Subject: Handling arm for our machining cells

We build machining cells and need a floor-standing six-axis industrial arm, delivered with a gripper that takes long parts by their ends. We expect to order 400 a year.

The arm must carry 150 kg at its tool face, with the load's centre up to 150 mm ahead of the face, and reach 3,100 mm from its upright axis to the centre of its wrist. It must serve machines all round it, through a full turn. We need at least 90°/s at the three main axes and 150°/s at the wrist axes, in three-shift work.

The tool end enters machine openings 650 mm wide and 450 mm high, until the tool face is 800 mm inside. Coolant and dust are everywhere, so the arm must meet IP65.

The first parts are finished steel shafts, 360 to 380 mm long and up to 2.5 kg. Their end faces must not be marked, and a part must stay gripped if air or power fails. Our other tools have ISO 9409-1 faces, most with the 160 mm bolt circle and some with the 125 mm one.

Our floor plates are already made. Each has eight M24 studs in four pairs on a 924 mm circle. The pairs are centred at 45°, 135°, 225° and 315°, with 15° between the studs of a pair. Two 20 mm locating pins stand on the same circle at 45° and 225°. Our lifting gear takes 1,700 kg, and we want to set arm and gripper down in one lift.

A separate cabinet feeds the arm from 400 V three-phase. Our cell builder brings 6 bar air and 24 V along the arm to the tool. Fitters must be able to change the wrist, or the arm's cable set, with the arm standing on its plate.

---

**What the brief asks of the joints**

The load weighs 150 × 9.81 = 1,470 N. With the arm stretched out level, it and the arm's own weight put about 11 kN m on the shoulder (estimate). The elbow sees about 4.5 kN m: 1,470 N × 1.88 m = 2.8 for the load, 1.4 for a 104 kg wrist at 1.4 m, and the rest for the forearm. The wrist's bend axis sees 1,470 N × 0.38 m = 0.56 kN m from the load alone.

**1. Reach from three lengths**

The shoulder stands 350 mm out and 750 mm up, the link is 1,250 mm long and the forearm 1,500 mm. The wrist centre lies 55 mm below the elbow axis, so the reach is 350 + 1,250 + 1,501 = 3,101 mm. The drop lets the elbow motor's 44 mm input gear cross above the 60 mm wrist drive tube: 55 − 22 − 30 leaves 3 mm.

**2. Wrist motors behind the elbow**

Motors at the wrist would need the least gearing. But the fork already reaches 168 mm to one side, and a 200 mm motor on it would reach 368 mm, where the opening gives 325 mm at most. So three 130 mm square motors stand in a row behind the elbow, where they also balance part of the forearm. They drive two concentric tubes, 60 and 40 mm, and a 20 mm shaft inside them. Mitre gears and belts in the fork's cheeks carry the bend and tool drives on. The price is a long train with many bearings and seals. No wiring enters the wrist.

**3. A gas counterbalance at the shoulder**

Without help, the shoulder would need nearly twice its 6.1 kN m rating. A coil spring could help. It would have to pull 49 kN and store about 12 kJ, which takes some 60 kg of wire at 700 MPa before any housing. I choose a hydraulic cylinder, bore 80 and rod 40 mm, with two 1-litre nitrogen accumulators; the whole unit is estimated at 63 kg. At 130 bar it pulls 13 MPa × 3,770 mm² = 49 kN on a 169 mm lever, or 8.3 kN m, with the link level. That leaves the motor about 2.7 kN m there. Its worst poses have the forearm stretched out backward. With the link upright, the elbow's 4.5 kN m and the gas's 24.5 kN × 45 mm = 1.1 kN m then add up to 5.6 kN m, and the sum stays near that as the link leans back.

**4. Cycloidal reducers and servomotors**

| Axis | Ratio | Rated, N m | Speed, °/s |
|---|---|---|---|
| A1 | 240 | 3,920 | 110 |
| A2 | 265 | 6,080 | 101 |
| A3 | 250 | 4,900 | 107 |
| A4 | 160 | 1,225 | 179 |
| A5 | 160 | 784 | 172 |
| A6 | 130 | 600 | 219 |

The motors then run at 4,400 to 4,800 rpm, under their 5,000 rpm limit. The reducers' own bearings carry the joints, helped at A5 by a ball bearing on the far side. Friction under the screws carries the torque: at A2, 21 M16 × 80 kN × 0.15 × 93 mm = 23.4 kN m, against a peak of 15.7.

**5. More than a full turn at the base**

A fixed stop cannot allow ±185°. A lug on the column therefore pushes a sliding block along a curved track to a buffer at either end. Each honeycomb buffer crushes at 84 kN over 95 mm and takes 8 kJ, against an estimated 7.5 kJ at top speed and full reach with the drive cut off. It must be renewed after a crash. That margin is thin for a guess, and a drive still pushing with 3.9 kN m would add 1.2 kJ: the buffers must be lengthened or the top speed lowered.

The cables pass up through the hollow A1 reducer. Under it they lie as a flat coil, 2,150 mm long, which the turning column winds and unwinds. A cable loop outside the foot would be exposed to traffic and coolant.

**6. Iron up to the elbow, aluminium beyond**

Each kilogram at the wrist costs the elbow 15 N m. Arm housing, extension, fork and swivel housing are therefore A356 aluminium. Base, column and link are ductile iron, which is stiff and takes the large bolted seats. They are hollow to stay within the lift: the base wall is about 12 mm and the column wall 16 mm.

**7. A wrist that plugs on**

The wrist's three shafts end in splines that enter sockets in the arm's shafts. Sixteen long M8 screws hold the wrist to the extension. It is built, filled with oil and tested on the bench. For the cables, a 280 × 104 mm window behind the connection box faces both trunk clamps when A1 stands at 180°.

**8. One finger as a stop, one as a press**

Two pneumatic slides with 40 mm stroke stand under a hollow aluminium beam. The left one shuts on its stop at 6 bar, and the right one presses the shaft against it at 4 bar with 353 N. Two equal cylinders would let the part drift. The pads close on lengths from 352 to 392 mm. Brass pads spare the ends. Friction holds 2 × 0.15 × 353 = 106 N; a 2.5 kg part at full reach and top base speed asks about 45 N. A friction grip should hold at least double, and 3 bar would hold only 80 N. The 353 N bear harder on the ends.

**Making, at 400 a year**

- *Large housings:* sand castings. The volume repays patterns but not dies. Sand cores form the closed rooms; the shapes need draft, even walls and stock on the seats, which are then milled.
- *Shafts, pins, flanges and pulleys:* turned. Lands under the wrist shafts' lip seals are hardened and ground.
- *Flat plates:* laser-cut, then drilled; the counterbalance shell is rolled and welded.
- *Gripper beam and brackets:* milled from 6061.
- *Bought:* motors with brakes and resolvers, reducers, bearings, seals, belts, mitre gears, accumulators, slides and the valve block.

**Assembly**

1. Fit the cable tube, stop block and buffers to the base.
2. Lower the column with its A1 reducer and bolt it from below; add the cable coil's arm and tray.
3. Fit the A1 motor, then the A2 reducer and motor, then the link.
4. Swing in the counterbalance, fit its bracket and crank pin, and charge it.
5. Bolt on the forearm with its outer tube and extension, then the A3 motor.
6. Hang the belts and slide the middle tube through them; add the wrist motors and tension the belts by sliding two of them.
7. Plug on the wrist.
8. Fit the connection box and cables, zero the axes and bolt on the gripper.

In service, the heavy power and resolver lines run in closed conduit over shoulder and elbow, and mostly in sleeve elsewhere.

**Check against the brief**

- *150 kg, centred 150 mm ahead:* to be tested. By estimate the shoulder needs 5.6 of its 6.1 kN m, perhaps slightly more, with the forearm stretched out backward, and the elbow 4.5 of 4.9 kN m. A2 therefore has the base's 27 N m motor, which at 85% efficiency gives 27 × 265 × 0.85 = 6.1 kN m. The elbow's 25 N m motor would give only 5.6 there, though it is 85 mm shorter and 6 kg lighter.
- *Reach 3,100 mm:* met, 3,101 mm.
- *Full turn:* met, 370°.
- *Speeds:* met by gearing, at least 101°/s and 172°/s; with full load, to be tested.
- *Opening 650 × 450 mm:* met. The open gripper is 576 mm wide, and the turning fork sweeps 392 mm.
- *One lift of 1,700 kg:* missed. The mass is met, but there are no lifting points for the whole arm, and slings and balance are to be tested. The column must get lifting eyes for the whole weight; their places, and a folded pose that hangs level, have to be worked out. The parts add up to an estimated 1,488 kg, though that is 14% over the 1,310 kg I had budgeted.
- *IP65:* to be tested. Seals and bedded covers are provided.
- *Tool faces:* met, with threads on both circles; the 125 mm tools need a 100/80 mm centring ring.
- *Floor plate:* met in size, with eight 26 mm holes 7.5° either side of the pair centres on 924 mm, and 20 mm pin holes at 45° and 225°. Both are reamed round, so the buyer must confirm the tolerance of the pins' spacing.
- *Shafts of 360 to 380 mm and 2.5 kg:* length met, 352 to 392 mm; the hold in quick moves and the unmarked ends are to be tested.
- *Grip without air or power:* missed. The valve has two coils and check valves, but trapped air leaks away in time, so the slides must get a lock or springs.
- *Wrist and cables changed in place:* provided for. The wrist's screws lie behind the fork and need a bit ratchet.
- *Three shifts:* to be tested, once the life of reducers, bearings and belts is worked out for the cells' cycle.
- *400 V supply; air and 24 V at the tool:* met, with 400 V motors, and an inlet for 6 mm hose and an M12 socket on the gripper's spacer.

Weak spots: the elbow's stop lug takes 12.25 kN m ÷ 0.253 m = 48 kN in cast aluminium, with an estimated 135 MPa. A loaded forearm arriving at 107°/s strikes harder still, so the lug, its root in the housing, its buffers and the two anvils they meet on the link must be sized for that blow; this adds weight. The shoulder's stops need the same: at 101°/s and full reach the load alone brings ½ × 150 kg × (5.5 m/s)² = 2.3 kJ to a 20 mm buffer. The A6 gear shaft's end screw turns only 0.7 mm from its cover; its end play must be worked out and the cover's recess deepened to suit.

I have yet to work the eyes, the stops of base, shoulder and elbow, the slides' lock or springs and the cover's deeper recess into the model that follows, and all of them hold up its release.

design.py (build123d, millimetres) builds the pieces and their assembly, and ends with product, the parts list, where each made piece names the folder of its shop programs. Its other words: bodies: what moves as one, the first standing still; joins: how the copies of a body hold; joints: a tree, each at 0 in the pose drawn; stops: copies that meet at the end of a range; loops: pins that close a linkage; couples: gears, screws, belts and cables; followers: pushed along until they touch; order: each copy with the way it comes from, and how far; show: about six seconds of the product at work; stands: false if it is held, hung or bolted down; mounted: what a wall, door or bench holds; pushed: stays until it is moved on; yearly: how many are made in a year; spec: the ratings, loads, sizes and flows of such a product; drives: what moves each axis; tools: tool points with their payload; harnesses: wires and cables with their ends, holds and runs, cut to length; tolerances: datums, sizes and fits that matter, by piece. Part 1 of 7:

FILE: design.py
"""Six-axis industrial arm, 150 kg at 3100 mm, standing on the floor, with a two-finger beam gripper."""

import math
from bisect import bisect
from functools import cache
from itertools import accumulate
from typing import NamedTuple

from build123d import *


# ---------------------------------------------------------------- kinds of feature

WAYS = {"+X": (1, 0, 0), "-X": (-1, 0, 0), "+Y": (0, 1, 0), "-Y": (0, -1, 0), "+Z": (0, 0, 1), "-Z": (0, 0, -1)}
PITCH = {3: 0.5, 4: 0.7, 5: 0.8, 6: 1, 8: 1.25, 10: 1.5, 12: 1.75, 16: 2, 20: 2.5}  # ISO 261 coarse
FINE = {8: 1, 10: 1, 16: 1.5, 27: 2}  # ISO 261 fine
CLEAR = {3: 3.4, 4: 4.5, 5: 5.5, 6: 6.6, 8: 9, 10: 11, 12: 13.5, 16: 17.5, 20: 22}  # ISO 273 medium
HEAD = {3: 5.5, 4: 7, 5: 8.5, 6: 10, 8: 13, 10: 16, 12: 18, 16: 24, 20: 30}  # ISO 4762
WASHER = {8: (8.4, 15, 1.6), 10: (10.5, 20, 2), 12: (13, 24, 2.5)}  # ISO 7092 and ISO 7089, 300 HV
CUT, KEEP = Mode.SUBTRACT, Mode.INTERSECT


class Holes(NamedTuple):
    """Like holes in one face. kind: drill, ream or tap; head: a counterbore's diameter and depth; sink: a countersink's diameter; point: the drill's angle."""
    face: Plane
    spots: list
    d: float
    depth: float
    kind: str = "drill"
    blind: bool = False
    head: tuple = (0, 0)
    sink: float = 0
    pitch: float = 0
    point: float = 140


class Seat(NamedTuple):
    """A round recess with a flat floor and a lead-in chamfer."""
    face: Plane
    d: float
    depth: float
    lead: float = 0.8


class Bolts(NamedTuple):
    """A bolt circle; its holes straddle the x axis unless their angles are given."""
    count: int
    circle: float
    size: int
    angles: tuple = ()

    @property
    def spots(self):
        return [polar(self.circle / 2, a) for a in self.angles or [(k + 0.5) * 360 / self.count for k in range(self.count)]]


class Key(NamedTuple):
    """A DIN 6885 key; floor is its seat's distance from the axis."""
    width: float
    height: float
    length: float
    floor: float

    @property
    def way(self):
        return self.floor + self.height + 0.3


class Splines(NamedTuple):
    """Involute splines on the DIN 867 rack, with a side fit; they slide together on molybdenum paste."""
    teeth: int
    length: float
    run_out: float = 10  # of the hob, in a neck

    @property
    def tip(self):
        return SPLINE_MODULE * (self.teeth + 2) / 2

    @property
    def bore(self):
        return round(SPLINE_MODULE * (self.teeth - 1))

    @property
    def neck(self):
        return self.bore / 2 - 1

    @property
    def socket(self):
        return self.length + SPLINE_FLOAT

    @property
    def reach(self):
        return self.length + self.run_out

    def blank(self, z):
        """The outline of a shaft's splined end, from its lead-in at z to the end of its neck."""
        return [(self.neck, z), (self.tip, z + 2), (self.tip, z + self.length), (self.neck, z + self.length), (self.neck, z + self.reach)]


class Tube(NamedTuple):
    """A long drive shaft, from its rear end. seats: the stretches that carry hubs and bearings."""
    d: float
    bore: float
    length: float
    key: Key
    keys: tuple
    seats: tuple
    splines: Splines = None
    relief: float = 0.06

    @property
    def rounds(self):
        """Radius, from and to of each seat, and of each relieved stretch over which the warmed bearings slide to theirs."""
        ends = [*(z for seat in self.seats for z in seat), self.length]
        return [((self.d + (-self.relief if k % 2 else RING_GRIP)) / 2, z0, z1) for k, (z0, z1) in enumerate(zip(ends, ends[1:])) if z1 > z0]


class Reducer(NamedTuple):
    """A two-stage cycloidal unit: the case's mounting face at z = 0, the output face at z = length."""
    flange_d: float
    flange_t: float
    body_d: float
    spigot: float
    length: float
    out_d: float
    pilot: float
    sun_d: float
    case: Bolts
    out: Bolts
    ratio: float
    tapped: bool = False
    dowel_r: float = 0

    def level(self, share):
        return round(share * (self.spigot + self.length - self.pilot - 2) - self.spigot, 1)

    @property
    def cranks(self):
        return (self.sun_d / 2 + self.race) / 2

    @property
    def race(self):
        return round(0.39 * self.body_d)

    @property
    def bore(self):
        return round(0.47 * self.body_d)

    @property
    def dowel(self):
        return [(self.dowel_r or self.out.circle / 2, 0)]


class Motor(NamedTuple):
    """A servomotor: its flange face at z = 0, its shaft toward -z; setting: the travel that the slots in its flange allow."""
    side: float
    length: float
    cap: float
    flange_t: float
    spigot_d: float
    bolts: Bolts
    shaft_d: float
    key: Key
    setting: float = 0

    def level(self, share):
        return round(share * self.length)


class Clamp(NamedTuple):
    """A DIN 3015 clamp; centres: of its two screws."""
    width: float
    height: float
    centres: float
    bore: float

    @property
    def across_u(self):
        return [(-self.centres / 2, 0), (self.centres / 2, 0)]

    @property
    def across_v(self):
        return [spot[::-1] for spot in self.across_u]

    @property
    def holes(self):
        return cleared(Plane.XY.offset(self.height), self.across_u, 6, self.height)


def facing(way, x=0, y=0, z=0):
    return Plane((x, y, z), x_dir=(0, 1, 0) if "X" in way else (1, 0, 0), z_dir=WAYS[way])


def at_spot(face, spot):
    return Plane(face.from_local_coords((*spot, 0)), x_dir=face.x_dir, z_dir=face.z_dir)


def polar(r, angle):
    return r * math.cos(math.radians(angle)), r * math.sin(math.radians(angle))


def corners(u, v):
    return [(u, v), (-u, v), (-u, -v), (u, -v)]


def oblong(u0, u1, v0, v1, r=0):
    return [(u0, v0, r), (u1, v0, r), (u1, v1, r), (u0, v1, r)]


def band(r0, r1, z0, z1, lead=0):
    """The section of a ring, or of a pin if r0 is 0, with its edges chamfered by lead."""
    return chamfered([(r0, z0, lead * bool(r0)), (r1, z0, lead), (r1, z1, lead), (r0, z1, lead * bool(r0))])


def chamfered(points):
    """An outline whose corners (u, v, c) are chamfered by c."""
    out = []
    for before, here, after in zip([points[-1], *points], points, [*points[1:], points[0]]):
        if len(here) == 2 or not here[2]:
            out.append(here[:2])
            continue
        for other in (before, after):
            share = here[2] / math.dist(here[:2], other[:2])
            out.append(tuple(a + (b - a) * share for a, b in zip(here[:2], other)))
    return out


def filleted(points, radius, *picked):
    return [(*p, radius * (p in picked)) for p in points]


def tapped(face, spots, size, depth, blind=True):
    return Holes(face, spots, size, depth, "tap", blind, pitch=PITCH[size])


def ported(face, spots, size, depth=12, blind=True):
    """Holes with a fine thread, for plugs, fittings and gauges."""
    return Holes(face, spots, size, depth, "tap", blind, pitch=FINE[size])


def channel(port, length, blind=False):
    """A port's core hole, drilled on to this length."""
    return Holes(port.face, port.spots, port.d - port.pitch, length, blind=blind, point=118)


def notched(face):
    """The 90 degree notch that the pin of a zeroing gauge drops into."""
    return Holes(face, [(0, 0)], 2, 3, blind=True, sink=6)


def cleared(face, spots, size, depth, sunk=0, washer=False):
    return Holes(face, spots, CLEAR[size], depth, head=(WASHER[size][1] + 0.5 if washer else HEAD[size] + 1.5, sunk) if sunk else (0, 0))


def reamed(face, spots, d, depth, blind=True):
    return Holes(face, spots, d, depth, "ream", blind)


def at_dowel(face, reducer):
    """Where a reducer's dowel enters the face that its output is bolted to; y runs along the radius."""
    return Plane(at_spot(face, *reducer.dowel).origin, x_dir=face.y_dir, z_dir=face.z_dir)


# ---------------------------------------------------------------- axes and fits

SHOULDER_OUT, SHOULDER_UP, LINK, DROP, FOREARM, HAND = 350, 750, 1250, 55, 1500, 230
AT_A2 = Pos(0, -SHOULDER_OUT, SHOULDER_UP)
AT_A3 = AT_A2 * Pos(0, 0, LINK)
AT_A5 = AT_A3 * Pos(0, -FOREARM, -DROP)
AT_TOOL = AT_A5 * facing("-Y", y=-HAND).location
CENTRE = [(0, 0)]
PLAY, GRIP = 0.06, 0.03  # off a spigot that slips in, onto a shaft that is pressed in
RING_GRIP, SEAT_GRIP, SHRINK, LIP_GRIP = 0.012, 0.02, 0.06, 0.8  # of a k5 shaft, an N7 bearing seat, a shrink fit and a seal's lip
SLIDE_FIT = 0.02  # off a g6 journal, on which a bearing floats
DOWEL_D, DOWEL_L, DOWEL_DEPTH = 10, 20, 11
DOWEL_SLOT = (DOWEL_D + 3, DOWEL_D + 0.1)  # a reducer's pilot centres its output, and its dowel only clocks it, in a radial slot
PLUG_M, LARGE_PLUG_M, PLUG_L, PLUG_SUNK, GAUGE_M, GAUGE_GAP = 10, 16, 8, 2, 8, 1.5
A1_RANGE, A2_RANGE, A3_RANGE, A5_RANGE, ROLL_RANGE = (-185, 185), (-56, 90), (-210, 65), (-125, 125), (-350, 350)
OVERRUN, BUFFER_SPOTS = 1.5, [(-20, 0), (20, 0)]  # degrees from a software limit to its buffer; a buffer's screws
HOLDER_T, HOLDER_FLAT, HOLDER_OUTLINE, HOLDER_SPOTS = 10, 74, oblong(-10, 69, -9, 9, 3), [(50, 0), (62, 0)]  # carries a zeroing gauge over the next link
HOLDER_THREAD = ported(Plane.XY.offset(HOLDER_T), CENTRE, GAUGE_M, HOLDER_T, blind=False)
HOLDER_HOLES = Holes(HOLDER_THREAD.face, HOLDER_SPOTS, CLEAR[5], HOLDER_T, sink=11.2)
SPLINE_MODULE, SPLINE_FLOAT = 0.8, 5  # and a socket's spare depth
# Snap rings: bore, outside, thickness. One is the ISO 464 ring of the front bearing, one an SB 62
FRONT_RING, FRONT_RING_LAND, HOLDER_RING, SNAP_PLAY, SNAP_GAP = (76.2, 82.7, 1.1), 1.7, (59, 63.6, 1.5), 0.1, 4
PIN_FILLET = 1.2  # at the shoulders of the counterbalance's pins
END_WASHER, END_SCREW_M = (6.4, 24, 2.5), 6  # on the ends of the wrist's shafts

# ---------------------------------------------------------------- bought drives

MAIN_KEY, WRIST_KEY, STUB_KEY = Key(8, 7, 40, 10), Key(6, 6, 32, 6), Key(6, 6, 14, 6.5)
SUN_KEY, A4_KEY, A5_KEY, A6_KEY = Key(14, 9, 22, 39.5), Key(10, 6, 16, 27.5), Key(10, 6, 16, 17.5), Key(5, 5, 14, 5.5)
SHAFT_SHOULDER, SHAFT_END, MOTOR_SPIGOT = 5, 60, 4  # from the flange face
MAIN_SHAFT_THREAD, INPUT_WEB = tapped(facing("-Z", z=-SHAFT_END), CENTRE, 10, 22), 12  # DIN 332 centre thread, and what its screw spans
SOCKET_OUT, SOCKET_APART, SOCKET_BACK = 17, 16, 75  # the two angled sockets of a motor
CAP_POCKET, CAP_POCKET_DEPTH, CAP_SCREW_AT = oblong(72, 104, -17, 17, 10), 26, (81, 0)  # in each corner of a main motor's cap
COLUMN_MOTOR = Motor(190, 285, 44, 18, 180, Bolts(4, 215, 12), 28, MAIN_KEY)
ARM_MOTOR = COLUMN_MOTOR._replace(length=200)
WRIST_MOTOR = Motor(130, 200, 4, 14, 110, Bolts(4, 150, 10), 19, WRIST_KEY, setting=6)
NECK_BOLTS = Bolts(8, 152, 10, (56, 72.5, 89, 105.5, -105.5, -89, -72.5, -56))  # above and below the fork's gear room
R1 = Reducer(470, 50, 400, 8, 150, 330, 8, 90, Bolts(20, 436, 12), Bolts(16, 270, 16), 65)
# At 80 kN a screw and a friction of 0.15 the A2 and A3 outputs hold 23400 and 17300 N m: 1.5 and 1.4 times their peaks.
R2 = Reducer(395, 60, 330, 10, 150, 270, 8, 48, Bolts(20, 362, 12), Bolts(21, 186, 16), 265, dowel_r=118)
R3 = Reducer(325, 35, 270, 8, 120, 220, 8, 44, Bolts(16, 298, 12), Bolts(18, 160, 16), 250, dowel_r=98)
R4 = Reducer(240, 67, 200, 8, 105, 176, 6, 78, Bolts(20, 221, 8), NECK_BOLTS, 160)
R5 = Reducer(194, 33, 150, 0, 62, 120, 5, 32, Bolts(9, 162, 8, tuple(range(60, 301, 30))), Bolts(10, 86, 10), 160, tapped=True)
R6 = Reducer(194, 33, 150, 14, 54, 120, 5, 24, Bolts(12, 170, 8), Bolts(12, 82, 8), 130)
CASE_SEAMS = {R3: (11, 23)}
ECCENTRIC = 1.5
GEAR_MODULE, PINION_TEETH, WHEEL_TEETH, BACKLASH = 2, 26, 96, 0.04
LARGE_MITRE, SMALL_MITRE = (3, 30, 13), (2.5, 22, 10)  # module, teeth, face width
BELT_PITCH, BELT_W, BELT_T, BELT_CORD = 8, 12, 2.5, 0.69  # HTD 8M
GROOVE_R, GROOVE_DEPTH, GROOVE_FLARE, GROOVE_TIP_R = 2.65, 3.6, 6, 0.9  # ISO 13050 H8M: floor radius, depth, flank angle, tip radius
ARM_TEETH, CHEEK_TEETH, PULLEY_FACE, PULLEY_RIM = 36, 24, 14, 2
B6004, B6008, B6012, B6203 = (20, 42, 12), (40, 68, 15), (60, 95, 18), (17, 40, 12)  # ISO 15: bore, outside, width
B6804, B6808, B6812, B6908, B6909 = (20, 32, 7), (40, 52, 7), (60, 78, 10), (40, 62, 12), (45, 68, 12)
B6916, NNF5008, PIVOT_BUSH = (80, 110, 16), (40, 68, 38), (40, 50, 40)
TUBE_SEAL, ELBOW_SEAL, ADAPTER_SEAL, NECK_SEAL = (65, 80, 8), (44, 60, 8), (60, 75, 8), (40, 56, 8)  # DIN 3760
QUILL_SEAL, MIDDLE_TUBE_SEAL, STUB_SEAL, JOURNAL_SEAL = (55, 70, 8), (20, 32, 7), (25, 35, 7), (80, 105, 7)
BRANCH_CLAMP, TRUNK_CLAMP, CONDUIT_CLAMP, CLAMP_L = Clamp(59, 42, 40, 23), Clamp(59, 42, 40, 30), Clamp(71, 58, 52, 38), 30  # DIN 3015 groups 4 and 5

# ---------------------------------------------------------------- base and connection box

FOOT_R, RIM_R, RIM_Z, CONE_R, COLLAR_R, BASE_H, BASE_WALL = 495, 486, 115, 433, 385, 338, 12
SOLE_R, PAD_Z, PAD_HALF, NOTCH_HALF, RIM_BLEND, PAD_ANGLES = 455, 45, 100, 30, 16, (45, 135, 225, 315)
A1_FACE = 330  # the reducer's case against the column
A1_SEAT = A1_FACE - R1.length
BASE_FLOOR, WEB_LOW, WEB_TOP, WEB_ROOT_TOP = A1_SEAT - 30, 161, 178, 183  # the web thickens from 17 at the wall to 33 at the hub
BOX_BACK, BOX_FRONT, BOX_WALL, BOX_FLOOR, BOX_Z, LID_T, GASKET_T = 440, 578, 6, 8, 150, 4, 1.5
FLOOR_HOLES = Holes(facing("+Z", z=PAD_Z), [polar(462, a + s) for a in PAD_ANGLES for s in (-7.5, 7.5)], 26, PAD_Z, head=(46, 2))  # M24
LOCATING_HOLES = reamed(facing("+Z", z=PAD_Z), [polar(462, a) for a in PAD_ANGLES[::2]], 20, PAD_Z, blind=False)
BASE_DRAINS = Holes(facing("+Z", z=WEB_ROOT_TOP), Bolts(4, 600, 10, (20, 160, 225, 315)).spots, 10, WEB_ROOT_TOP - BASE_FLOOR)
BASE_SEAT = Seat(facing("+Z", z=A1_SEAT + R1.pilot), R1.out_d, R1.pilot)
BASE_TUBE_SEAT = Seat(facing("+Z", z=A1_SEAT), TUBE_SEAL[0], 24)
BASE_WAY = Seat(facing("-Z", z=BASE_FLOOR), 56, 6)
BASE_BOLTS = cleared(facing("-Z", z=BASE_FLOOR), R1.out.spots, R1.out.size, A1_SEAT - BASE_FLOOR)
BASE_DOWEL = at_dowel(facing("+Z", z=A1_SEAT), R1)
TRUNK_Z, TRUNK_POST = 92, 30  # the trunk's height in its two clamps, and how far their posts hang below it
BASE_CLAMP = tapped(facing("+Y", -115, 279, TRUNK_Z), TRUNK_CLAMP.across_v, 6, 16)
# The A1 oil drains round the cable tube into a sump, and through a hose to a coupling in the wall
BASE_SUMP = Seat(facing("+Z", -52, 0, A1_SEAT), 32, 4, 0)
BASE_OIL_PORT = ported(facing("-Z", -56, 0, BASE_FLOOR), CENTRE, PLUG_M, A1_SEAT - BASE_SUMP.depth - BASE_FLOOR, blind=False)
ELBOW_FITTING, COUPLING_IN = 14, 26
BASE_DRAIN_PORT = ported(facing("-X", -CONE_R + 3, 0, BASE_FLOOR - ELBOW_FITTING / 2), CENTRE, LARGE_PLUG_M, 20, blind=False)
# A lug of the column pushes the drag stop along its track to the buffer at either end, so that A1 makes more than a turn
# At top speed, with 150 kg at full reach, arm and motor carry 7.5 kJ. A buffer crushes at 84 kN over 95 and takes 8 kJ; it is then renewed.
# That force bends the nose with 130 MPa, and its flanks meet the lug flat on.
DRAG_R, DRAG_W, DRAG_H, DRAG_NOSE_W, DRAG_NOSE_H, DRAG_PLAY, DRAG_LUG_W = 308, 64, 44, 40, 87, 0.3, 40
KEEPER_W, KEEPER_T, KEEPER_M, SHELF_T, TROUGH_WALL, TROUGH_FLOOR = 124, 12, 10, 30, 12, 14
DRAG_NOSE_ANGLE, DRAG_HALF, DRAG_BUFFER_HALF, DRAG_CRUSH = 9, 14, 13, 18  # degrees
DRAG_TRAVEL = A1_RANGE[1] + OVERRUN + DRAG_NOSE_ANGLE - 180
TRACK, TRACK_HALF = facing("+Z", z=310), DRAG_TRAVEL + DRAG_HALF + 2 * DRAG_BUFFER_HALF
DRAG_NOSE = [(side * ((DRAG_R + v) * math.tan(math.radians(DRAG_NOSE_ANGLE)) - DRAG_LUG_W / 2 / math.cos(math.radians(DRAG_NOSE_ANGLE))), DRAG_R + v, 4)
             for side, v in corners(1, DRAG_NOSE_W / 2)]
# Sectors about A1: mean radius, width, half angle, corner radius
TRACK_SHELF, TRACK_TROUGH = (DRAG_R + 25, KEEPER_W + 50, TRACK_HALF + 6, 12), (DRAG_R, DRAG_W + 2 * TROUGH_WALL, TRACK_HALF + 4.5, 16)
TRACK_GROOVE, DRAG_FOOT = (DRAG_R, DRAG_W + DRAG_PLAY, TRACK_HALF, 10), (DRAG_R, DRAG_W, DRAG_HALF, 4)
DRAG_BUFFER, KEEPER = (*TRACK_GROOVE[:2], DRAG_BUFFER_HALF, TRACK_GROOVE[3]), (DRAG_R, KEEPER_W, TRACK_HALF, 28)
KEEPER_SLOT = (DRAG_R, DRAG_NOSE_W + 6, DRAG_TRAVEL + DRAG_CRUSH + 6.5, 8)
TRACK_HOLES = tapped(TRACK, [polar(DRAG_R + v, 90 + a) for a in range(-48, 49, 12) for v in (-44, 44)], KEEPER_M, 21)
KEEPER_HOLES = cleared(Plane.XY.offset(KEEPER_T), TRACK_HOLES.spots, KEEPER_M, KEEPER_T)
TRAY_R, TRAY_T, LINER_R, LINER_T = 415, 1.5, 390, 3  # the floor, and its self-adhesive liner on which the trunk's coil glides
BASE_TRAY_HOLES = tapped(facing("-Z", z=16), [polar(TRAY_R - 10, a) for a in PAD_ANGLES], 6, 12)
TRAY_HOLES = cleared(Plane.XY.offset(TRAY_T), BASE_TRAY_HOLES.spots, 6, TRAY_T)
A1_GAUGE_AT = polar(COLLAR_R - BASE_WALL / 2, 215)
BASE_NOTCH = notched(facing("+Z", *A1_GAUGE_AT, BASE_H))
COLLAR_HOOD, COLLAR_HOOD_HALF = [(350, 250), (BOX_BACK - 14, 250), (BOX_BACK - 14, 262, 4), (392, 280, 6), (350, 280)], 160  # the sloped step over the box's collar
BASE_BOX_HOLES = tapped(facing("+Y", y=BOX_BACK, z=BOX_Z), corners(160, 82), 8, 20)
# The cable set is changed with the robot standing: with A1 at 180 both trunk clamps face this window behind the box, and the grommets are split
WINDOW_HALF = 140
BOX_WINDOW = oblong(-WINDOW_HALF, WINDOW_HALF, -6, 98, 15)
BOX_GLAND_SEAT = Seat(facing("-Y", y=BOX_BACK, z=TRUNK_Z), 42, BOX_FLOOR)
BOX_OUTLINE = [(-225, -110, 16), (212, -110, 16), (212, -85, 4), (285, -85, 12), (285, 80, 12), (212, 80, 4), (212, 105, 16), (-225, 105, 16)]
BOX_RIB = oblong(-168, -160, -112, -105, 2)
BOX_RIM = facing("+Y", y=BOX_FRONT, z=BOX_Z)
BOX_BOLTS = cleared(BASE_BOX_HOLES.face.offset(BOX_FLOOR), BASE_BOX_HOLES.spots, 8, BOX_FLOOR, sunk=2)
LID_SPOTS = [(-213, -98), (-5, -100), (200, -98), (274, -74), (274, 69), (200, 93), (-5, 95), (-213, 93)]
BOX_LID_HOLES = tapped(BOX_RIM, LID_SPOTS, 5, 12)
AT_LID = BOX_RIM.offset(GASKET_T).location
MOTOR_SOCKET_AT, DATA_SOCKET_AT = (228, -18), (-178, -48)
MOTOR_SOCKET_HOLE, MOTOR_SOCKET_SPOTS, DATA_SOCKET_D = (36, 86), corners(16, 51.5), 25  # size 16 B bulkhead housing; M25 thread
LID_HOLES = cleared(Plane.XY.offset(LID_T), LID_SPOTS, 5, LID_T)
LID_SOCKET_HOLES = tapped(facing("+Z", *MOTOR_SOCKET_AT, LID_T), MOTOR_SOCKET_SPOTS, 4, LID_T, blind=False)
BOARD_W, BOARD_H, BOARD_T, BOARD_SPOTS = 130, 170, 1.6, [*corners(60, 80), (0, -6), (0, -46)]
DATA_HEADER_AT, RESOLVER_HEADERS = (42, 76), [(-28, 0), (-31, -38), (-34, -76), (34, -76), (31, -38), (28, 0)]
BOX_BOARD_HOLES = tapped(facing("+Y", -130, BOX_BACK + 22, BOX_Z), BOARD_SPOTS, 3, 8)
BOX_EARTH = tapped(facing("+Y", 120, BOX_BACK + 22, BOX_Z + 55), CENTRE, 6, 12)
CABLE_TUBE_BORE, CABLE_TUBE_L = 54, 254
# The trunk turns with the column in a guide tube, untwisted; under the base an arm on the tube winds and unwinds it as a flat coil
GUIDE_D, GUIDE_BORE, GUIDE_LOW, COIL_ARM_T, COIL_IN = 48, BOX_GLAND_SEAT.d, 112, 16, 140
GUIDE_BUSH, EDGE_BUSH = (GUIDE_D + 0.3, BASE_WAY.d, BASE_WAY.depth), (GUIDE_BORE - 5, GUIDE_BORE, 6)
COIL_ARM_END, COIL_ARM_DROP = COIL_IN - TRUNK_CLAMP.height / 2, GUIDE_LOW - TRUNK_Z + TRUNK_POST
COIL_ARM_POST = oblong(COIL_ARM_END - 24, COIL_ARM_END, -16, 16, 2)
COIL_ARM_OUTLINE = [(-38, -38, 30), (20, -38, 30), (COIL_ARM_END, -20, 3), (COIL_ARM_END, 20, 3), (20, 38, 30), (-38, 38, 30)]
COIL_ARM_SEAT = Seat(facing("+Z", z=COIL_ARM_T), GUIDE_D, COIL_ARM_T)
COIL_ARM_CLAMP = tapped(facing("+X", COIL_ARM_END, z=TRUNK_Z - GUIDE_LOW), TRUNK_CLAMP.across_v, 6, BASE_CLAMP.depth)
COIL_ARM_THREAD = tapped(facing("-X", -38, z=COIL_ARM_T / 2), CENTRE, 6, 15, blind=False)
GUIDE_PEG_HOLE = Holes(facing("-X", -GUIDE_D / 2, z=COIL_ARM_T / 2), CENTRE, 6.2, 4)

# ---------------------------------------------------------------- rotating column

TABLE_R, TABLE_RIM, TABLE_LOW, DECK_LOW, DECK, COLUMN_WALL, HUB_R, HUB_BORE_R = 388, 18, 352, 417, 435, 16, 238, 194
PLATE_R, PLATE_BORE_R, PLATE_T = 463, 364, 4
DRUM_BELLY, DRUM_TAPER = 180, 22  # where the drum starts to narrow, and by how much at the flank
DRUM_R, DRUM_BACK, MOUTH_R, A2_FACE, A2_BOSS_R, A2_MOTOR_X = 245, 37, 132, 35, R2.flange_d / 2 + 2, 75
CROWN_R, CROWN_TOP, FLARE, FLANK_FULLNESS = 1650, (318, -100, 580), 0.9, 12  # the domed flank, and the slope under the drum
TOWER_IN, TOWER_OUT, TOWER_PAD, TOWER_BACK, CRADLE_X = -35, 250, 290, 520, -425
TRUNNION_Y, TRUNNION_Z, BALANCER_X = 345, 660, -210
A1_MOTOR_AT, A1_MOTOR_Z, MOTOR_PAD, MOTOR_PAD_CORNER = (120, 22), 450, 100, 36
TOWER_PROFILE = [(TOWER_BACK, DECK_LOW), (TOWER_BACK, 545, 20), (378, 705, 50), (296, 700, 50), (246, 560, 150), (241, DECK_LOW)]
TOWER_RIB_PROFILE = [(TOWER_BACK - 5, 445), (TOWER_BACK + 6, 445), (TOWER_BACK + 6, 547, 26), (400, 689), (392, 681), (TOWER_BACK - 5, 540)]
TOWER_PAD_PROFILE = [(448, 358), (448, 437), (392, 680, 30), (330, 660, 40), (297, 565, 80), (294, 432), (275, 425), (275, 358)]
FLANK_PROFILE = [(340, 430), (340, 670), (135, 672, 300), (-174, 878), (-350, 750), (-500, 600), (-500, 430)]
WEB_PROFILE = [(340, 600), (340, 695), (110, 785, 600), (-140, 975, 10), (-225, 985, 10), (-250, 940), (-200, 600)]
WEB_BLOCK, WEB_BLOCK_W = [(-146, 900), (-146, 979, 6), (-228, 988, 6), (-228, 950)], 32  # where the inner wall ends on the drum
WEB_BLEND = 12
WEB_BEND, WEB_END = 110, -140  # where the inner wall leaves the tower's plane, and where it meets the drum
STOP_R, STOP_ANGLE, STOP_HALF, STOP_X = 262, -27, 40, -100  # the block that the link's buffers meet
SHOULDER_BUFFER = (64, 46, 20)  # length, width, height
STOP_BLOCK = [(STOP_X, STOP_R - 23, 4), (STOP_X, STOP_R + 23, 4), (DRUM_BACK, STOP_R + 23, 20), (DRUM_BACK + 50, STOP_R - 23)]
DRAG_LUG = [(-372, DECK_LOW + 1), (-372, 362), (-330, A1_FACE + 2), (-278, A1_FACE + 2), (-270, DECK_LOW + 1)]
BRACKET_T = 40
BRACKET_PROFILE = [(420, DECK + 3), (402, 650, 60), (385, 735, 12), (340, 735, 12), (290, 650, 60), (274, DECK + 3)]
BRACKET_SPOTS = [(CRADLE_X + BRACKET_T / 2, y) for y in (295, 347, 399)]
BRACKET_PIN_SPOTS = [(CRADLE_X + BRACKET_T / 2, y) for y in (321, 373)]
CRADLE_FACE = facing("+Z", z=DECK + 3)
CRADLE_OUTLINE = [(TOWER_IN, 490), (-470, 490, 70), (-470, 260, 80), (-360, 100), (TOWER_IN, 300)]
CRADLE_LIP, CRADLE_LIP_H = [(TOWER_IN, 490), (-470, 490, 70), (-470, 400), (-458, 400), (-458, 478, 58), (TOWER_IN, 478)], 14
CRADLE_PAD = oblong(CRADLE_X - 4, CRADLE_X + BRACKET_T + 4, 270, 424, 6)
# A beam under the bracket and two ribs lead its half of the counterbalance's pull to the hub
RIB_LOW = 358
CRADLE_RIBS = [(CRADLE_X, 430, 10), (-388, 430), (-100, 210), (-127, 175), (CRADLE_X + BRACKET_T, 372, 8), (CRADLE_X + BRACKET_T, 300, 60), (-185, 106), (-205, 65), (CRADLE_X, 263)]
CRADLE_BOLTS = cleared(facing("-Z", z=RIB_LOW), [(x, -y) for x, y in BRACKET_SPOTS], 16, DECK + 3 - RIB_LOW, sunk=2)
CRADLE_DOWELS = reamed(CRADLE_FACE, BRACKET_PIN_SPOTS, DOWEL_D, 16, blind=False)
CRADLE_DOWEL_WAYS = Holes(CRADLE_BOLTS.face, [(x, -y) for x, y in BRACKET_PIN_SPOTS], DOWEL_D + 0.5, CRADLE_BOLTS.depth - CRADLE_DOWELS.depth, blind=True)
BRACKET_HOLES = tapped(facing("-Z", z=DECK + 3), CRADLE_BOLTS.spots, 16, 30)
BRACKET_DOWELS = reamed(BRACKET_HOLES.face, CRADLE_DOWEL_WAYS.spots, DOWEL_D, DOWEL_DEPTH)
BRACKET_SEAT = Seat(facing("+X", CRADLE_X + BRACKET_T, TRUNNION_Y, TRUNNION_Z), PIVOT_BUSH[1], BRACKET_T)
TOWER_SEAT = Seat(facing("-X", TOWER_IN, TRUNNION_Y, TRUNNION_Z), PIVOT_BUSH[1], PIVOT_BUSH[2] + 2)
A1_CASE_SEAT = Seat(facing("-Z", z=A1_FACE), R1.body_d, R1.spigot + 2)
A1_CASE_HOLES = tapped(A1_CASE_SEAT.face, R1.case.spots, R1.case.size, 24)
TUBE_SEAL_SEAT = Seat(facing("-Z", z=398), TUBE_SEAL[1], TUBE_SEAL[2])
TUBE_END_SEAT = Seat(TUBE_SEAL_SEAT.face.offset(-TUBE_SEAL[2]), 68, 6, 0)
GUIDE_SEAT = Seat(TUBE_END_SEAT.face.offset(-TUBE_END_SEAT.depth), GUIDE_D - SHRINK - GRIP, 23)
GUIDE_SECTION = band(GUIDE_BORE / 2, (GUIDE_D - GRIP) / 2, 0, DECK - GUIDE_LOW, 0.8)
GUIDE_GLAND_SEAT = BOX_GLAND_SEAT._replace(face=facing("+Z", z=DECK))
A1_MOTOR_SEAT = Seat(facing("+Z", *A1_MOTOR_AT, A1_MOTOR_Z), COLUMN_MOTOR.spigot_d, MOTOR_SPIGOT + 1)
A1_MOTOR_HOLES = tapped(A1_MOTOR_SEAT.face, COLUMN_MOTOR.bolts.spots, 12, 21)
A2_CASE_SEAT = Seat(facing("-X", A2_FACE, -SHOULDER_OUT, SHOULDER_UP), R2.body_d, R2.spigot + 1)
A2_CASE_HOLES = tapped(A2_CASE_SEAT.face, R2.case.spots, R2.case.size, 24)
A2_MOTOR_SEAT = Seat(facing("+X", A2_MOTOR_X, -SHOULDER_OUT, SHOULDER_UP), COLUMN_MOTOR.spigot_d, MOTOR_SPIGOT + 1)
A2_MOTOR_HOLES = tapped(A2_MOTOR_SEAT.face, COLUMN_MOTOR.bolts.spots, 12, 20)
SHAFT_WAY_D = 70  # cored, under a main motor
A2_OIL_HOLES = ported(A2_MOTOR_SEAT.face.offset(-3), [(-118, 0), (110, 50)], PLUG_M, 26, blind=False)  # level and filler
A2_OIL_DRAIN = ported(Plane(A2_OIL_HOLES.face.from_local_coords((*polar(150, -112), 1)), z_dir=(1, *polar(0.15, 68))), CENTRE, PLUG_M, 29, blind=False)  # leans toward the drum's mouth
A1_OIL_HOLE = ported(facing("+Z", z=DECK), [(-150, 60)], PLUG_M, DECK - DECK_LOW, blind=False)  # filler and dipstick hole
A1_GAUGE = ported(facing("+Z", *A1_GAUGE_AT, DECK), CENTRE, GAUGE_M)
A1_GAUGE_WAY = channel(A1_GAUGE, DECK - TABLE_LOW)
DECK_DRAINS = Holes(facing("+Z", z=DECK), [(-300, 60), (-130, 290), (-120, -300), (255, -70), (250, 110)], 10, DECK - DECK_LOW)
DECK_CLAMP = tapped(facing("+Z", -300, -130, DECK + 10), CONDUIT_CLAMP.across_v, 6, 14)
TABLE_HOLES = tapped(facing("-Z", z=TABLE_LOW), Bolts(8, 758, 6).spots, 6, 12)
PLATE_HOLES = cleared(Plane.XY.offset(PLATE_T), TABLE_HOLES.spots, 6, PLATE_T)
PLATE_GAUGE_WAY = Holes(PLATE_HOLES.face, [(A1_GAUGE_AT[0], -A1_GAUGE_AT[1])], 9, PLATE_T)

# ---------------------------------------------------------------- link arm, about A2

LINK_HUB_R, LINK_SKIRT, LINK_FLOOR, ELBOW_R, ELBOW_OUT, ELBOW_FLOOR = 232, -30, -145, 153, -300, -240
A3_FACE = -95
A2_SEAT, A3_SEAT = A2_FACE - R2.length, A3_FACE - R3.length
# Sections: height, outer and inner flank, front and back, fullness
LINK_ROWS = [(-150, -215, -100, -150, 85, 3), (-70, -330, -85, -205, 116, 3.5), (20, -385, -70, -222, 125, 4), (160, -395, -58, -224, 125, 4),
             (300, -395, -96, -218, 125, 4), (500, -405, -135, -203, 124, 4), (750, -408, -168, -178, 122, 4), (950, -380, -192, -160, 123, 4),
             (1100, -340, -208, -148, 130, 4), (1250, -292, -216, -140, 140, 4)]
LINK_ROOM_ROWS = [(-112, -250, -150, -162, 84, 3.5), (-40, -335, -152, -185, 95, 3.5), (40, -372, -152, -208, 112, 4), (190, -383, -150, -212, 113, 4), (330, -384, -116, -204, 113, 4),
                  (500, -393, -147, -191, 112, 4), (750, -396, -180, -166, 110, 4), (950, -368, -204, -148, 111, 4), (1080, -333, -232, -137, 116, 4),
                  (1175, -302, -244, -110, 105, 4)]
RIDGE_ROWS = [(-20, -296, -130, -20, 150, 3), (70, -322, -124, -20, 204, 3), (200, -345, -140, -20, 161, 3), (330, -340, -185, -20, 131, 3), (470, -318, -232, -20, 116, 3)]
RIDGE_ROOM_ROWS = [(55, -305, -140, -20, 108, 4), (120, -314, -142, -20, 145, 4), (195, -328, -155, -20, 145, 3), (330, -326, -199, -20, 116, 3), (430, -310, -228, -20, 100, 3)]
CRANK = (185, 10)  # the counterbalance's pin
# The rod eye floats between two machined faces: the crank pin's shoulder and a spot-faced boss on the inner ear
EAR_OUT, EAR_IN, EAR_GAP, EYE_ROOM, EAR_BOSS_D = -290, -120, 66, 60, 47
EAR_BOSS = facing("-X", BALANCER_X + EYE_ROOM / 2, *CRANK)
EAR_PROFILE = [(100, -65), (232, -35, 42), (232, 45, 60), (90, 240), (90, 100)]
# Two cast lugs carry the shoulder's buffers square against the column's block
SHOULDER_STOPS = [(facing("+X").rotated((STOP_ANGLE - limit + side * OVERRUN, 0, 0)), side) for limit, side in zip(A2_RANGE, (1, -1))]
STOP_FACE, STOP_LUG_X, STOP_LUG_L = STOP_HALF + SHOULDER_BUFFER[2], -34, 72
STOP_LUG = [(195, STOP_FACE, 0), (STOP_R + 24, STOP_FACE, 0), (STOP_R + 24, STOP_FACE + 28, 10), (170, STOP_FACE + 70, 0)]
ELBOW_PAD, ELBOW_PAD_ANGLE = oblong(ELBOW_OUT + 14, A3_SEAT, -30, 30, 5), 32  # the flat band across the back of the elbow
LINK_POCKET_R, ELBOW_POCKET_R = 107, 95
LINK_A2_SEAT = Seat(facing("+X", A2_SEAT + R2.pilot), R2.out_d, R2.pilot)
LINK_A3_SEAT = Seat(facing("+X", A3_SEAT + R3.pilot, z=LINK), R3.out_d, R3.pilot)
LINK_A2_BOLTS = cleared(facing("-X", LINK_FLOOR), R2.out.spots, R2.out.size, A2_SEAT - LINK_FLOOR, sunk=2)
LINK_A3_BOLTS = cleared(facing("-X", ELBOW_FLOOR, z=LINK), R3.out.spots, R3.out.size, A3_SEAT - ELBOW_FLOOR, sunk=2)
LINK_A2_DOWEL = at_dowel(facing("+X", A2_SEAT), R2)
LINK_A3_DOWEL = at_dowel(facing("+X", A3_SEAT, z=LINK), R3)
LINK_BUFFER_HOLES = [tapped(Plane(lug.from_local_coords((STOP_R, side * STOP_FACE, STOP_X + SHOULDER_BUFFER[0] / 2)), x_dir=(1, 0, 0), z_dir=lug.y_dir * -side), BUFFER_SPOTS, 6, 13)
                     for lug, side in SHOULDER_STOPS]
LINK_TOOLING_HOLES = [Holes(lug.offset(STOP_LUG_X), [(STOP_R - 8, side * (STOP_FACE + 26))], 8.5, STOP_LUG_L) for lug, side in SHOULDER_STOPS]
LINK_LIFT_HOLES = tapped(facing("-X", ELBOW_OUT, z=LINK), [polar(122, a) for a in (-60, -120)], 10, A3_SEAT + R3.pilot - ELBOW_OUT, blind=False)
CLAMP_PAD, CLAMP_PAD_H = oblong(-35, 35, -14, 14, 8), 6  # lifts the conduit over the output screws' heads
LINK_LOW_CLAMP = tapped(facing("-X", LINK_FLOOR - CLAMP_PAD_H, z=45), CONDUIT_CLAMP.across_u, 6, 14)
LINK_TOP_CLAMP = tapped(facing("-X", ELBOW_FLOOR - CLAMP_PAD_H, z=LINK - 42), CONDUIT_CLAMP.across_u, 6, 14)
LINK_EARTH = tapped(facing("-X", LINK_FLOOR, 38, -45), CENTRE, 6, 12)
A2_GAUGE_R, A2_GAUGE_ANGLE, A2_GAUGE_PAD = LINK_HUB_R + 4, 131, oblong(-18, 26, -27, 27, 4)
A2_GAUGE = ported(Plane((-42, *polar(A2_GAUGE_R, A2_GAUGE_ANGLE)), x_dir=(1, 0, 0), z_dir=(0, *polar(1, A2_GAUGE_ANGLE))), CENTRE, GAUGE_M)
A2_GAUGE_WAY = channel(A2_GAUGE, 36)
A3_HOLDER = tapped(Plane((-183, 0, LINK + ELBOW_R + 2), x_dir=(-1, 0, 0), z_dir=(0, 0, 1)), HOLDER_SPOTS, 5, 12)
CASE_NOTCHES = {R2: notched(Plane((*polar(R2.body_d / 2, -A2_GAUGE_ANGLE), A2_FACE - A2_GAUGE.face.origin.X), z_dir=(*polar(1, -A2_GAUGE_ANGLE), 0))),
                R3: notched(facing("-Y", y=-R3.body_d / 2, z=A3_FACE - A3_HOLDER.face.origin.X))}
PIN_HEAD_D, PIN_HEAD_T, PIN_STEP_D, PIN_L = 78, 8, 50, 135
EAR_FACE = Seat(facing("-X", EAR_OUT - 20, *CRANK), PIN_HEAD_D + 2, 22, 0)
EAR_BORE = reamed(EAR_FACE.face.offset(-EAR_FACE.depth), CENTRE, NNF5008[0], PIN_L + 2)._replace(point=118)
EAR_STEP_BORE = reamed(EAR_BORE.face, CENTRE, PIN_STEP_D, BALANCER_X - EYE_ROOM / 2 - EAR_BORE.face.origin.X, blind=False)._replace(sink=PIN_STEP_D + 2)
EAR_HOLES = tapped(EAR_BORE.face, Bolts(4, 64, 6).spots, 6, 14)
PIN_HOLES = cleared(Plane.XY.offset(PIN_HEAD_T), EAR_HOLES.spots, 6, PIN_HEAD_T)

# ---------------------------------------------------------------- counterbalance, along z from its trunnions

EYE_AT = Vector(BALANCER_X, CRANK[0] - SHOULDER_OUT, CRANK[1] + SHOULDER_UP)
TRUNNION_AT = Vector(BALANCER_X, TRUNNION_Y, TRUNNION_Z)
AT_BALANCER = Plane(TRUNNION_AT, x_dir=(1, 0, 0), z_dir=EYE_AT - TRUNNION_AT).location
EYE_OUT = (EYE_AT - TRUNNION_AT).length
SHELL_R, SHELL_T, CAP_L, YOKE_R, YOKE_FLAT, YOKE_CHEEK, YOKE_HALF, YOKE_STEP = 152, 1.5, 162, 172, 168, 92, 28, 14
HEAD_Z, HEAD_T, HEAD_R, HEAD_STEP, HEAD_EAR_R = 355, 22, 160, 14, 14
# Four tie rods of class 10.9, at 40 kN each, stand close round the barrel and hold the head against 89 kN of oil; their nuts lie under the cap
# The rods outside the shell guard it; their nuts are only snug, on thread locker.
TIE_RODS, TIE_ROD_L, TIE_ROD_SUNK, SHELL_RODS, SHELL_ROD_L, SHELL_ROD_FROM = Bolts(4, 124, 12), 425, 24, Bolts(4, 320, 8), 380, 8
NUTS, SHELL_ROD_WASHER = {8: (13, 6.8), 12: (18, 10.8)}, (8.4, 16, 1.6)  # ISO 4032: flats, height; ISO 7089
# The gas is charged to 58 bar, and 0.2 l of spare oil brings it to 65 bar with the link upright.
# It rises to 130 bar and 8300 N m with the link level, and to 170 bar in a quick move.
# A safety valve in the head lets out the oil of an overfilled unit, well under the accumulators' 280 bar.
TOP_BAR, RELIEF_BAR = 170, 210
VESSEL_D, VESSEL_L, GAS_CAP_D, GAS_CAP_L, VESSEL_Y = 95, 300, 32, 40, 99  # the accumulators
BARREL_D, BARREL_BORE, BARREL_SINK, ROD_D, ROD_L, ROD_M, PISTON_L = 100, 80, 5, 40, 345, 20, 40
EYE_R, EYE_NECK, EYE_W = 46, 80, NNF5008[2]
EYE_SPACER = (NNF5008[0] + 0.2, 48, 10.5)
CAP_CORNER, CAP_Z = 5, -YOKE_HALF - 0.5 - CAP_L
# The rod's spigot centres and seals the piston; the eye is tightened against its other shoulder with 500 N m
ROD_SPIGOT_D, ROD_SPIGOT, EYE_M, EYE_THREAD, ROD_FLATS = 32, 20, 27, 30, (36, ROD_L - 26, ROD_L - 6)
ROD_RING, ROD_GROOVE, ROD_RELIEF = (27, 2.5), (14, -12, -8.6), (12, ROD_L, ROD_L + 4)  # O-ring bore and cord; floor radius, from, to
ROD_SECTION = chamfered([(0, -ROD_SPIGOT), ((ROD_SPIGOT_D - PLAY / 2) / 2, -ROD_SPIGOT, 1), ((ROD_SPIGOT_D - PLAY / 2) / 2, 0), (ROD_D / 2, 0, 0.3), (ROD_D / 2, ROD_L - 4),
                         (ROD_D / 2 - 1, ROD_L), (EYE_M / 2, ROD_L), (EYE_M / 2, ROD_L + EYE_THREAD, 1.5), (0, ROD_L + EYE_THREAD)])
GLAND_RING, GLAND_GROOVE = (47, 2.5), (24, 14, 17.4)
SPIGOT_R = SHELL_R - SHELL_T - 0.3
YOKE_FRONT, HEAD_BACK = YOKE_HALF + 4, HEAD_Z - HEAD_STEP
BARREL_L, SHELL_L = HEAD_BACK - YOKE_FRONT + 2 * BARREL_SINK, HEAD_Z - YOKE_HALF - 0.5
BARREL_LEAD = (1.1, 4)  # 15 degrees, for the piston seal
YOKE_BARREL_SEAT = Seat(facing("+Z", z=YOKE_FRONT), BARREL_D + 0.2, BARREL_SINK)
YOKE_WINDOWS = [Seat(facing("+Z", y=y, z=YOKE_FRONT), 66, YOKE_FRONT + YOKE_HALF + YOKE_STEP, 0) for y in (-VESSEL_Y, VESSEL_Y)]
VESSEL_BUSH = (GAS_CAP_D - 1, YOKE_WINDOWS[0].d, 20)
YOKE_VENT = Holes(facing("-Z", z=-YOKE_HALF - YOKE_STEP), CENTRE, 8, YOKE_FRONT + YOKE_HALF + YOKE_STEP - BARREL_SINK)
YOKE_ROD_HOLES = cleared(YOKE_VENT.face, TIE_RODS.spots, TIE_RODS.size, YOKE_FRONT + YOKE_HALF + YOKE_STEP)
YOKE_SHELL_HOLES = tapped(facing("+Z", z=YOKE_HALF), SHELL_RODS.spots, SHELL_RODS.size, YOKE_HALF - SHELL_ROD_FROM + 2)
# A trunnion pin keeps its full size where it leaves the yoke: its 32 kN bend it with 100 MPa there and at its filleted shoulder
TRUNNION_D, TRUNNION_SUNK, TRUNNION_OUT = 44, 70, 46
YOKE_PIN_SEATS = [Seat(facing(way, x), TRUNNION_D, TRUNNION_SUNK) for way, x in (("+X", YOKE_FLAT), ("-X", -YOKE_FLAT))]
CAP_SCREW_Z = -YOKE_HALF - 7
YOKE_CAP_HOLES = [tapped(facing(way, y=y, z=CAP_SCREW_Z), CENTRE, 5, 12) for way, y in (("+Y", SPIGOT_R), ("-Y", -SPIGOT_R))]
CAP_HOLES = [cleared(facing(way, y=y, z=CAP_SCREW_Z - CAP_Z), CENTRE, 5, 2) for way, y in (("+Y", SHELL_R), ("-Y", -SHELL_R))]
HEAD_BARREL_SEAT = Seat(facing("-Z", z=-HEAD_STEP), BARREL_D + 0.2, BARREL_SINK)
HEAD_GLAND_SEAT = Seat(HEAD_BARREL_SEAT.face.offset(-BARREL_SINK), 52, 22)
HEAD_ROD_WAY = Seat(HEAD_GLAND_SEAT.face.offset(-HEAD_GLAND_SEAT.depth), 42, 9, 0)
HEAD_RING, HEAD_GROOVE = (84, 3), (41.5, 45.5, 2.4)  # O-ring bore and cord; its groove's radii and depth
HEAD_ROD_HOLES = tapped(HEAD_BARREL_SEAT.face, TIE_RODS.spots, TIE_RODS.size, TIE_ROD_SUNK + 3)
HEAD_SHELL_HOLES = cleared(facing("+Z", z=HEAD_T), SHELL_RODS.spots, SHELL_RODS.size, HEAD_T)
HEAD_PORTS = ported(HEAD_BARREL_SEAT.face, [(0, -VESSEL_Y), (0, VESSEL_Y)], LARGE_PLUG_M, 16)  # ISO 9974
HEAD_FEEDS = Holes(HEAD_GLAND_SEAT.face, [(0, -33), (0, 33)], 9, 22, blind=True)
HEAD_FLAT = HEAD_R - 1  # the sealing faces of the gallery plugs
HEAD_PLUG_HOLES = [ported(facing(way, y=y, z=8), CENTRE, PLUG_M) for way, y in (("+Y", HEAD_FLAT), ("-Y", -HEAD_FLAT))]  # ISO 9974
HEAD_GALLERIES = [channel(port, HEAD_FLAT - HEAD_FEEDS.spots[1][1] - 2, blind=True) for port in HEAD_PLUG_HOLES]
HEAD_SERVICE_PORTS = ported(facing("+Z", z=HEAD_T), [(0, -VESSEL_Y), (0, -62)], PLUG_M, 10)  # gauge and filling coupling, ISO 9974

HEAD_RELIEF_PORT, RELIEF_STUD = ported(HEAD_SERVICE_PORTS.face, [(0, -135)], LARGE_PLUG_M, 13), 10  # ISO 9974
ROD_HOLE = tapped(facing("-Z", z=-ROD_SPIGOT), CENTRE, ROD_M, 55)
EYE_PROFILE = [(-EYE_R, EYE_R, EYE_R - 1), (-EYE_R, -28, 30), (-22, -EYE_NECK, 3), (22, -EYE_NECK, 3), (EYE_R, -28, 30), (EYE_R, EYE_R, EYE_R - 1)]
EYE_SEAT = Seat(facing("+Z", z=EYE_W / 2), NNF5008[1] - SEAT_GRIP, EYE_W)
EYE_HOLE = ported(facing("-Y", y=-EYE_NECK), CENTRE, EYE_M, EYE_THREAD + 3)
PISTON_GROOVE = (35, 14, 26)  # floor radius, from, to
PISTON_SECTION = chamfered([(CLEAR[ROD_M] / 2, 0, 0.5), (BARREL_BORE / 2 - 0.04, 0, 1), (BARREL_BORE / 2 - 0.04, PISTON_L, 1), (ROD_SPIGOT_D / 2 + 0.7, PISTON_L),
                            (ROD_SPIGOT_D / 2, PISTON_L - 2.5), (ROD_SPIGOT_D / 2, PISTON_L - ROD_SPIGOT - 0.5), (CLEAR[ROD_M] / 2, PISTON_L - ROD_SPIGOT - 0.5)])
TRUNNION_R, TRUNNION_SHOULDER = (TRUNNION_D + SHRINK) / 2, ((PIVOT_BUSH[0] - PLAY) / 2, TOWER_IN - BALANCER_X - YOKE_FLAT - 0.2)
TRUNNION_SECTION = chamfered([(0, -TRUNNION_SUNK), (TRUNNION_R, -TRUNNION_SUNK, 1), (TRUNNION_R, TRUNNION_SHOULDER[1]), TRUNNION_SHOULDER,
                              (TRUNNION_SHOULDER[0], TRUNNION_OUT, 1), (0, TRUNNION_OUT)])
PIN_STEP_R, PIN_SHOULDER = (PIN_STEP_D - PLAY) / 2, ((NNF5008[0] - PLAY) / 2, -EAR_STEP_BORE.depth)
PIN_SECTION = chamfered([(0, -PIN_L), (PIN_SHOULDER[0], -PIN_L, 1), PIN_SHOULDER, (PIN_STEP_R, PIN_SHOULDER[1], 0.8), (PIN_STEP_R, 0),
                         (PIN_HEAD_D / 2, 0, 0.5), (PIN_HEAD_D / 2, PIN_HEAD_T, 1), (0, PIN_HEAD_T)])

# ---------------------------------------------------------------- arm, about A3

TUBE_R, ARM_WALL, ARM_REAR, ARM_FRONT, REAR_WALL, A3_MOTOR_X = 120, 10, 195, -560, 20, 92
EXTENSION_L, ADAPTER_L, SEAL_RING_L, MOTOR_PITCH = 400, 55, 34, 160
# Sections: y, half width, bottom and top at the flanks, crown below and above
ARM_ROWS = [(ARM_REAR, 88, -298, 176, 16, 18), (20, 88, -250, 158, 16, 26), (-122, 84, -210, 122, 18, 34), (-250, 73, -172, 76, 22, 40), (-400, 52, -128, 14, 26, 42)]
A4_FACE = ARM_FRONT - EXTENSION_L - ADAPTER_L
SEAM_R, SEAM_W = TUBE_R - 1.5, 7  # the relief beside the extension's front joint and the neck ring's
JOINT_SPIGOT_D, JOINT_SPIGOT, JOINT_FLANGE, JOINT_BORE, TIP_FLANGE, TIP_BORE = 140, 5, 22, 72, 30, 120  # the extension's root and tip
ROOT_BOLTS, DRIVER_WAY = Bolts(10, 184, 12), 30
# The wrist is built, filled and tested on the bench. Four screws keep it together; sixteen long ones beside them hold it to the extension
UNIT_BOLTS = R4.case._replace(count=4)
TIP_SPOTS = [spot for spot in R4.case.spots if spot not in UNIT_BOLTS.spots]
# The A4 and A5 motors slide in their slots: 3 inward to take the belt, and up to 3 outward to tension it
TAIL_LEDGE = 4  # left in the A6 motor's seat, whose spigot keeps the tail bearing's holder against it
WRIST_MOTOR_SEATS = [Seat(facing("+Y", y=ARM_REAR, z=k * MOTOR_PITCH - DROP), WRIST_MOTOR.spigot_d + WRIST_MOTOR.setting * abs(k), REAR_WALL - TAIL_LEDGE * (not k))
                     for k in (1, -1, 0)]  # A4, A5, A6
TAIL_WAY = Seat(WRIST_MOTOR_SEATS[2].face.offset(TAIL_LEDGE - REAR_WALL), 104, TAIL_LEDGE, 0)
WRIST_MOTOR_HOLES = [tapped(seat.face, WRIST_MOTOR.bolts.spots, 10, REAR_WALL, blind=False) for seat in WRIST_MOTOR_SEATS]
BRIDGE_SEAT = Seat(facing("+Y", y=112, z=-DROP), B6012[1], B6012[2] + 1)  # the bearing floats in it as the arm warms
BRIDGE_T, BRIDGE_BORE = 25, 85
A3_CASE_SEAT = Seat(facing("-X", A3_FACE), R3.body_d, R3.spigot + 2)
A3_CASE_HOLES = tapped(A3_CASE_SEAT.face, R3.case.spots, R3.case.size, 24)
A3_SEAL_SEAT = Seat(A3_CASE_SEAT.face.offset(-A3_CASE_SEAT.depth), ELBOW_SEAL[1], ELBOW_SEAL[2])
A3_SHAFT_WAY = Seat(A3_SEAL_SEAT.face.offset(-ELBOW_SEAL[2]), 50, 7, 0)
A3_BOSS_R, A3_BOSS_IN, ARM_MOUTH_R = 168, -58, 80
A3_MOTOR_SEAT = Seat(facing("+X", A3_MOTOR_X), ARM_MOTOR.spigot_d, MOTOR_SPIGOT + 1)
A3_MOTOR_HOLES = tapped(A3_MOTOR_SEAT.face, ARM_MOTOR.bolts.spots, 12, 21)
ARM_FRONT_SEAT = Seat(facing("-Y", y=ARM_FRONT, z=-DROP), JOINT_SPIGOT_D, JOINT_SPIGOT + FRONT_RING[2] + SNAP_PLAY)
ARM_FRONT_HOLES = tapped(ARM_FRONT_SEAT.face, ROOT_BOLTS.spots, 12, JOINT_FLANGE + 3, blind=False)
# The front bearing comes in with its tube; the extension's spigot then shuts its snap ring in against the housing
FRONT_BEARING_SEAT = Seat(ARM_FRONT_SEAT.face.offset(-ARM_FRONT_SEAT.depth), B6812[1], ARM_FRONT_HOLES.depth - ARM_FRONT_SEAT.depth, 0.3)
FRONT_RECESS = [(JOINT_BORE / 2, 3 - JOINT_SPIGOT), (B6812[1] / 2 + 0.3, 3 - JOINT_SPIGOT), (B6812[1] / 2 + 0.3, -JOINT_SPIGOT, 0.3)]
LUG_ANGLE, LUG_R, LUG_HALF, LUG_X, LUG_ROOT, LUG_SPAN = 20, 260, 45, -198, -50, (-42, 28)  # the stop lug, above the arm's axis
# Inside, a pad ties the lug's root to the reducer's boss, and a web across the crown ties it to the far flank
LUG_PAD, LUG_WEB = oblong(-110, 40, -80, 90, 20), oblong(-32, -12, -90, 90, 6)
LUG = Plane((0, *polar(LUG_R, 180 - LUG_ANGLE)), x_dir=(0, *polar(1, 180 - LUG_ANGLE)), z_dir=(-1, 0, 0))
ELBOW_BUFFER, ELBOW_STOP_X, ELBOW_STOP_T = (68, 28, 30), -168, 26  # length, width, height; the end and thickness of the link's two anvils
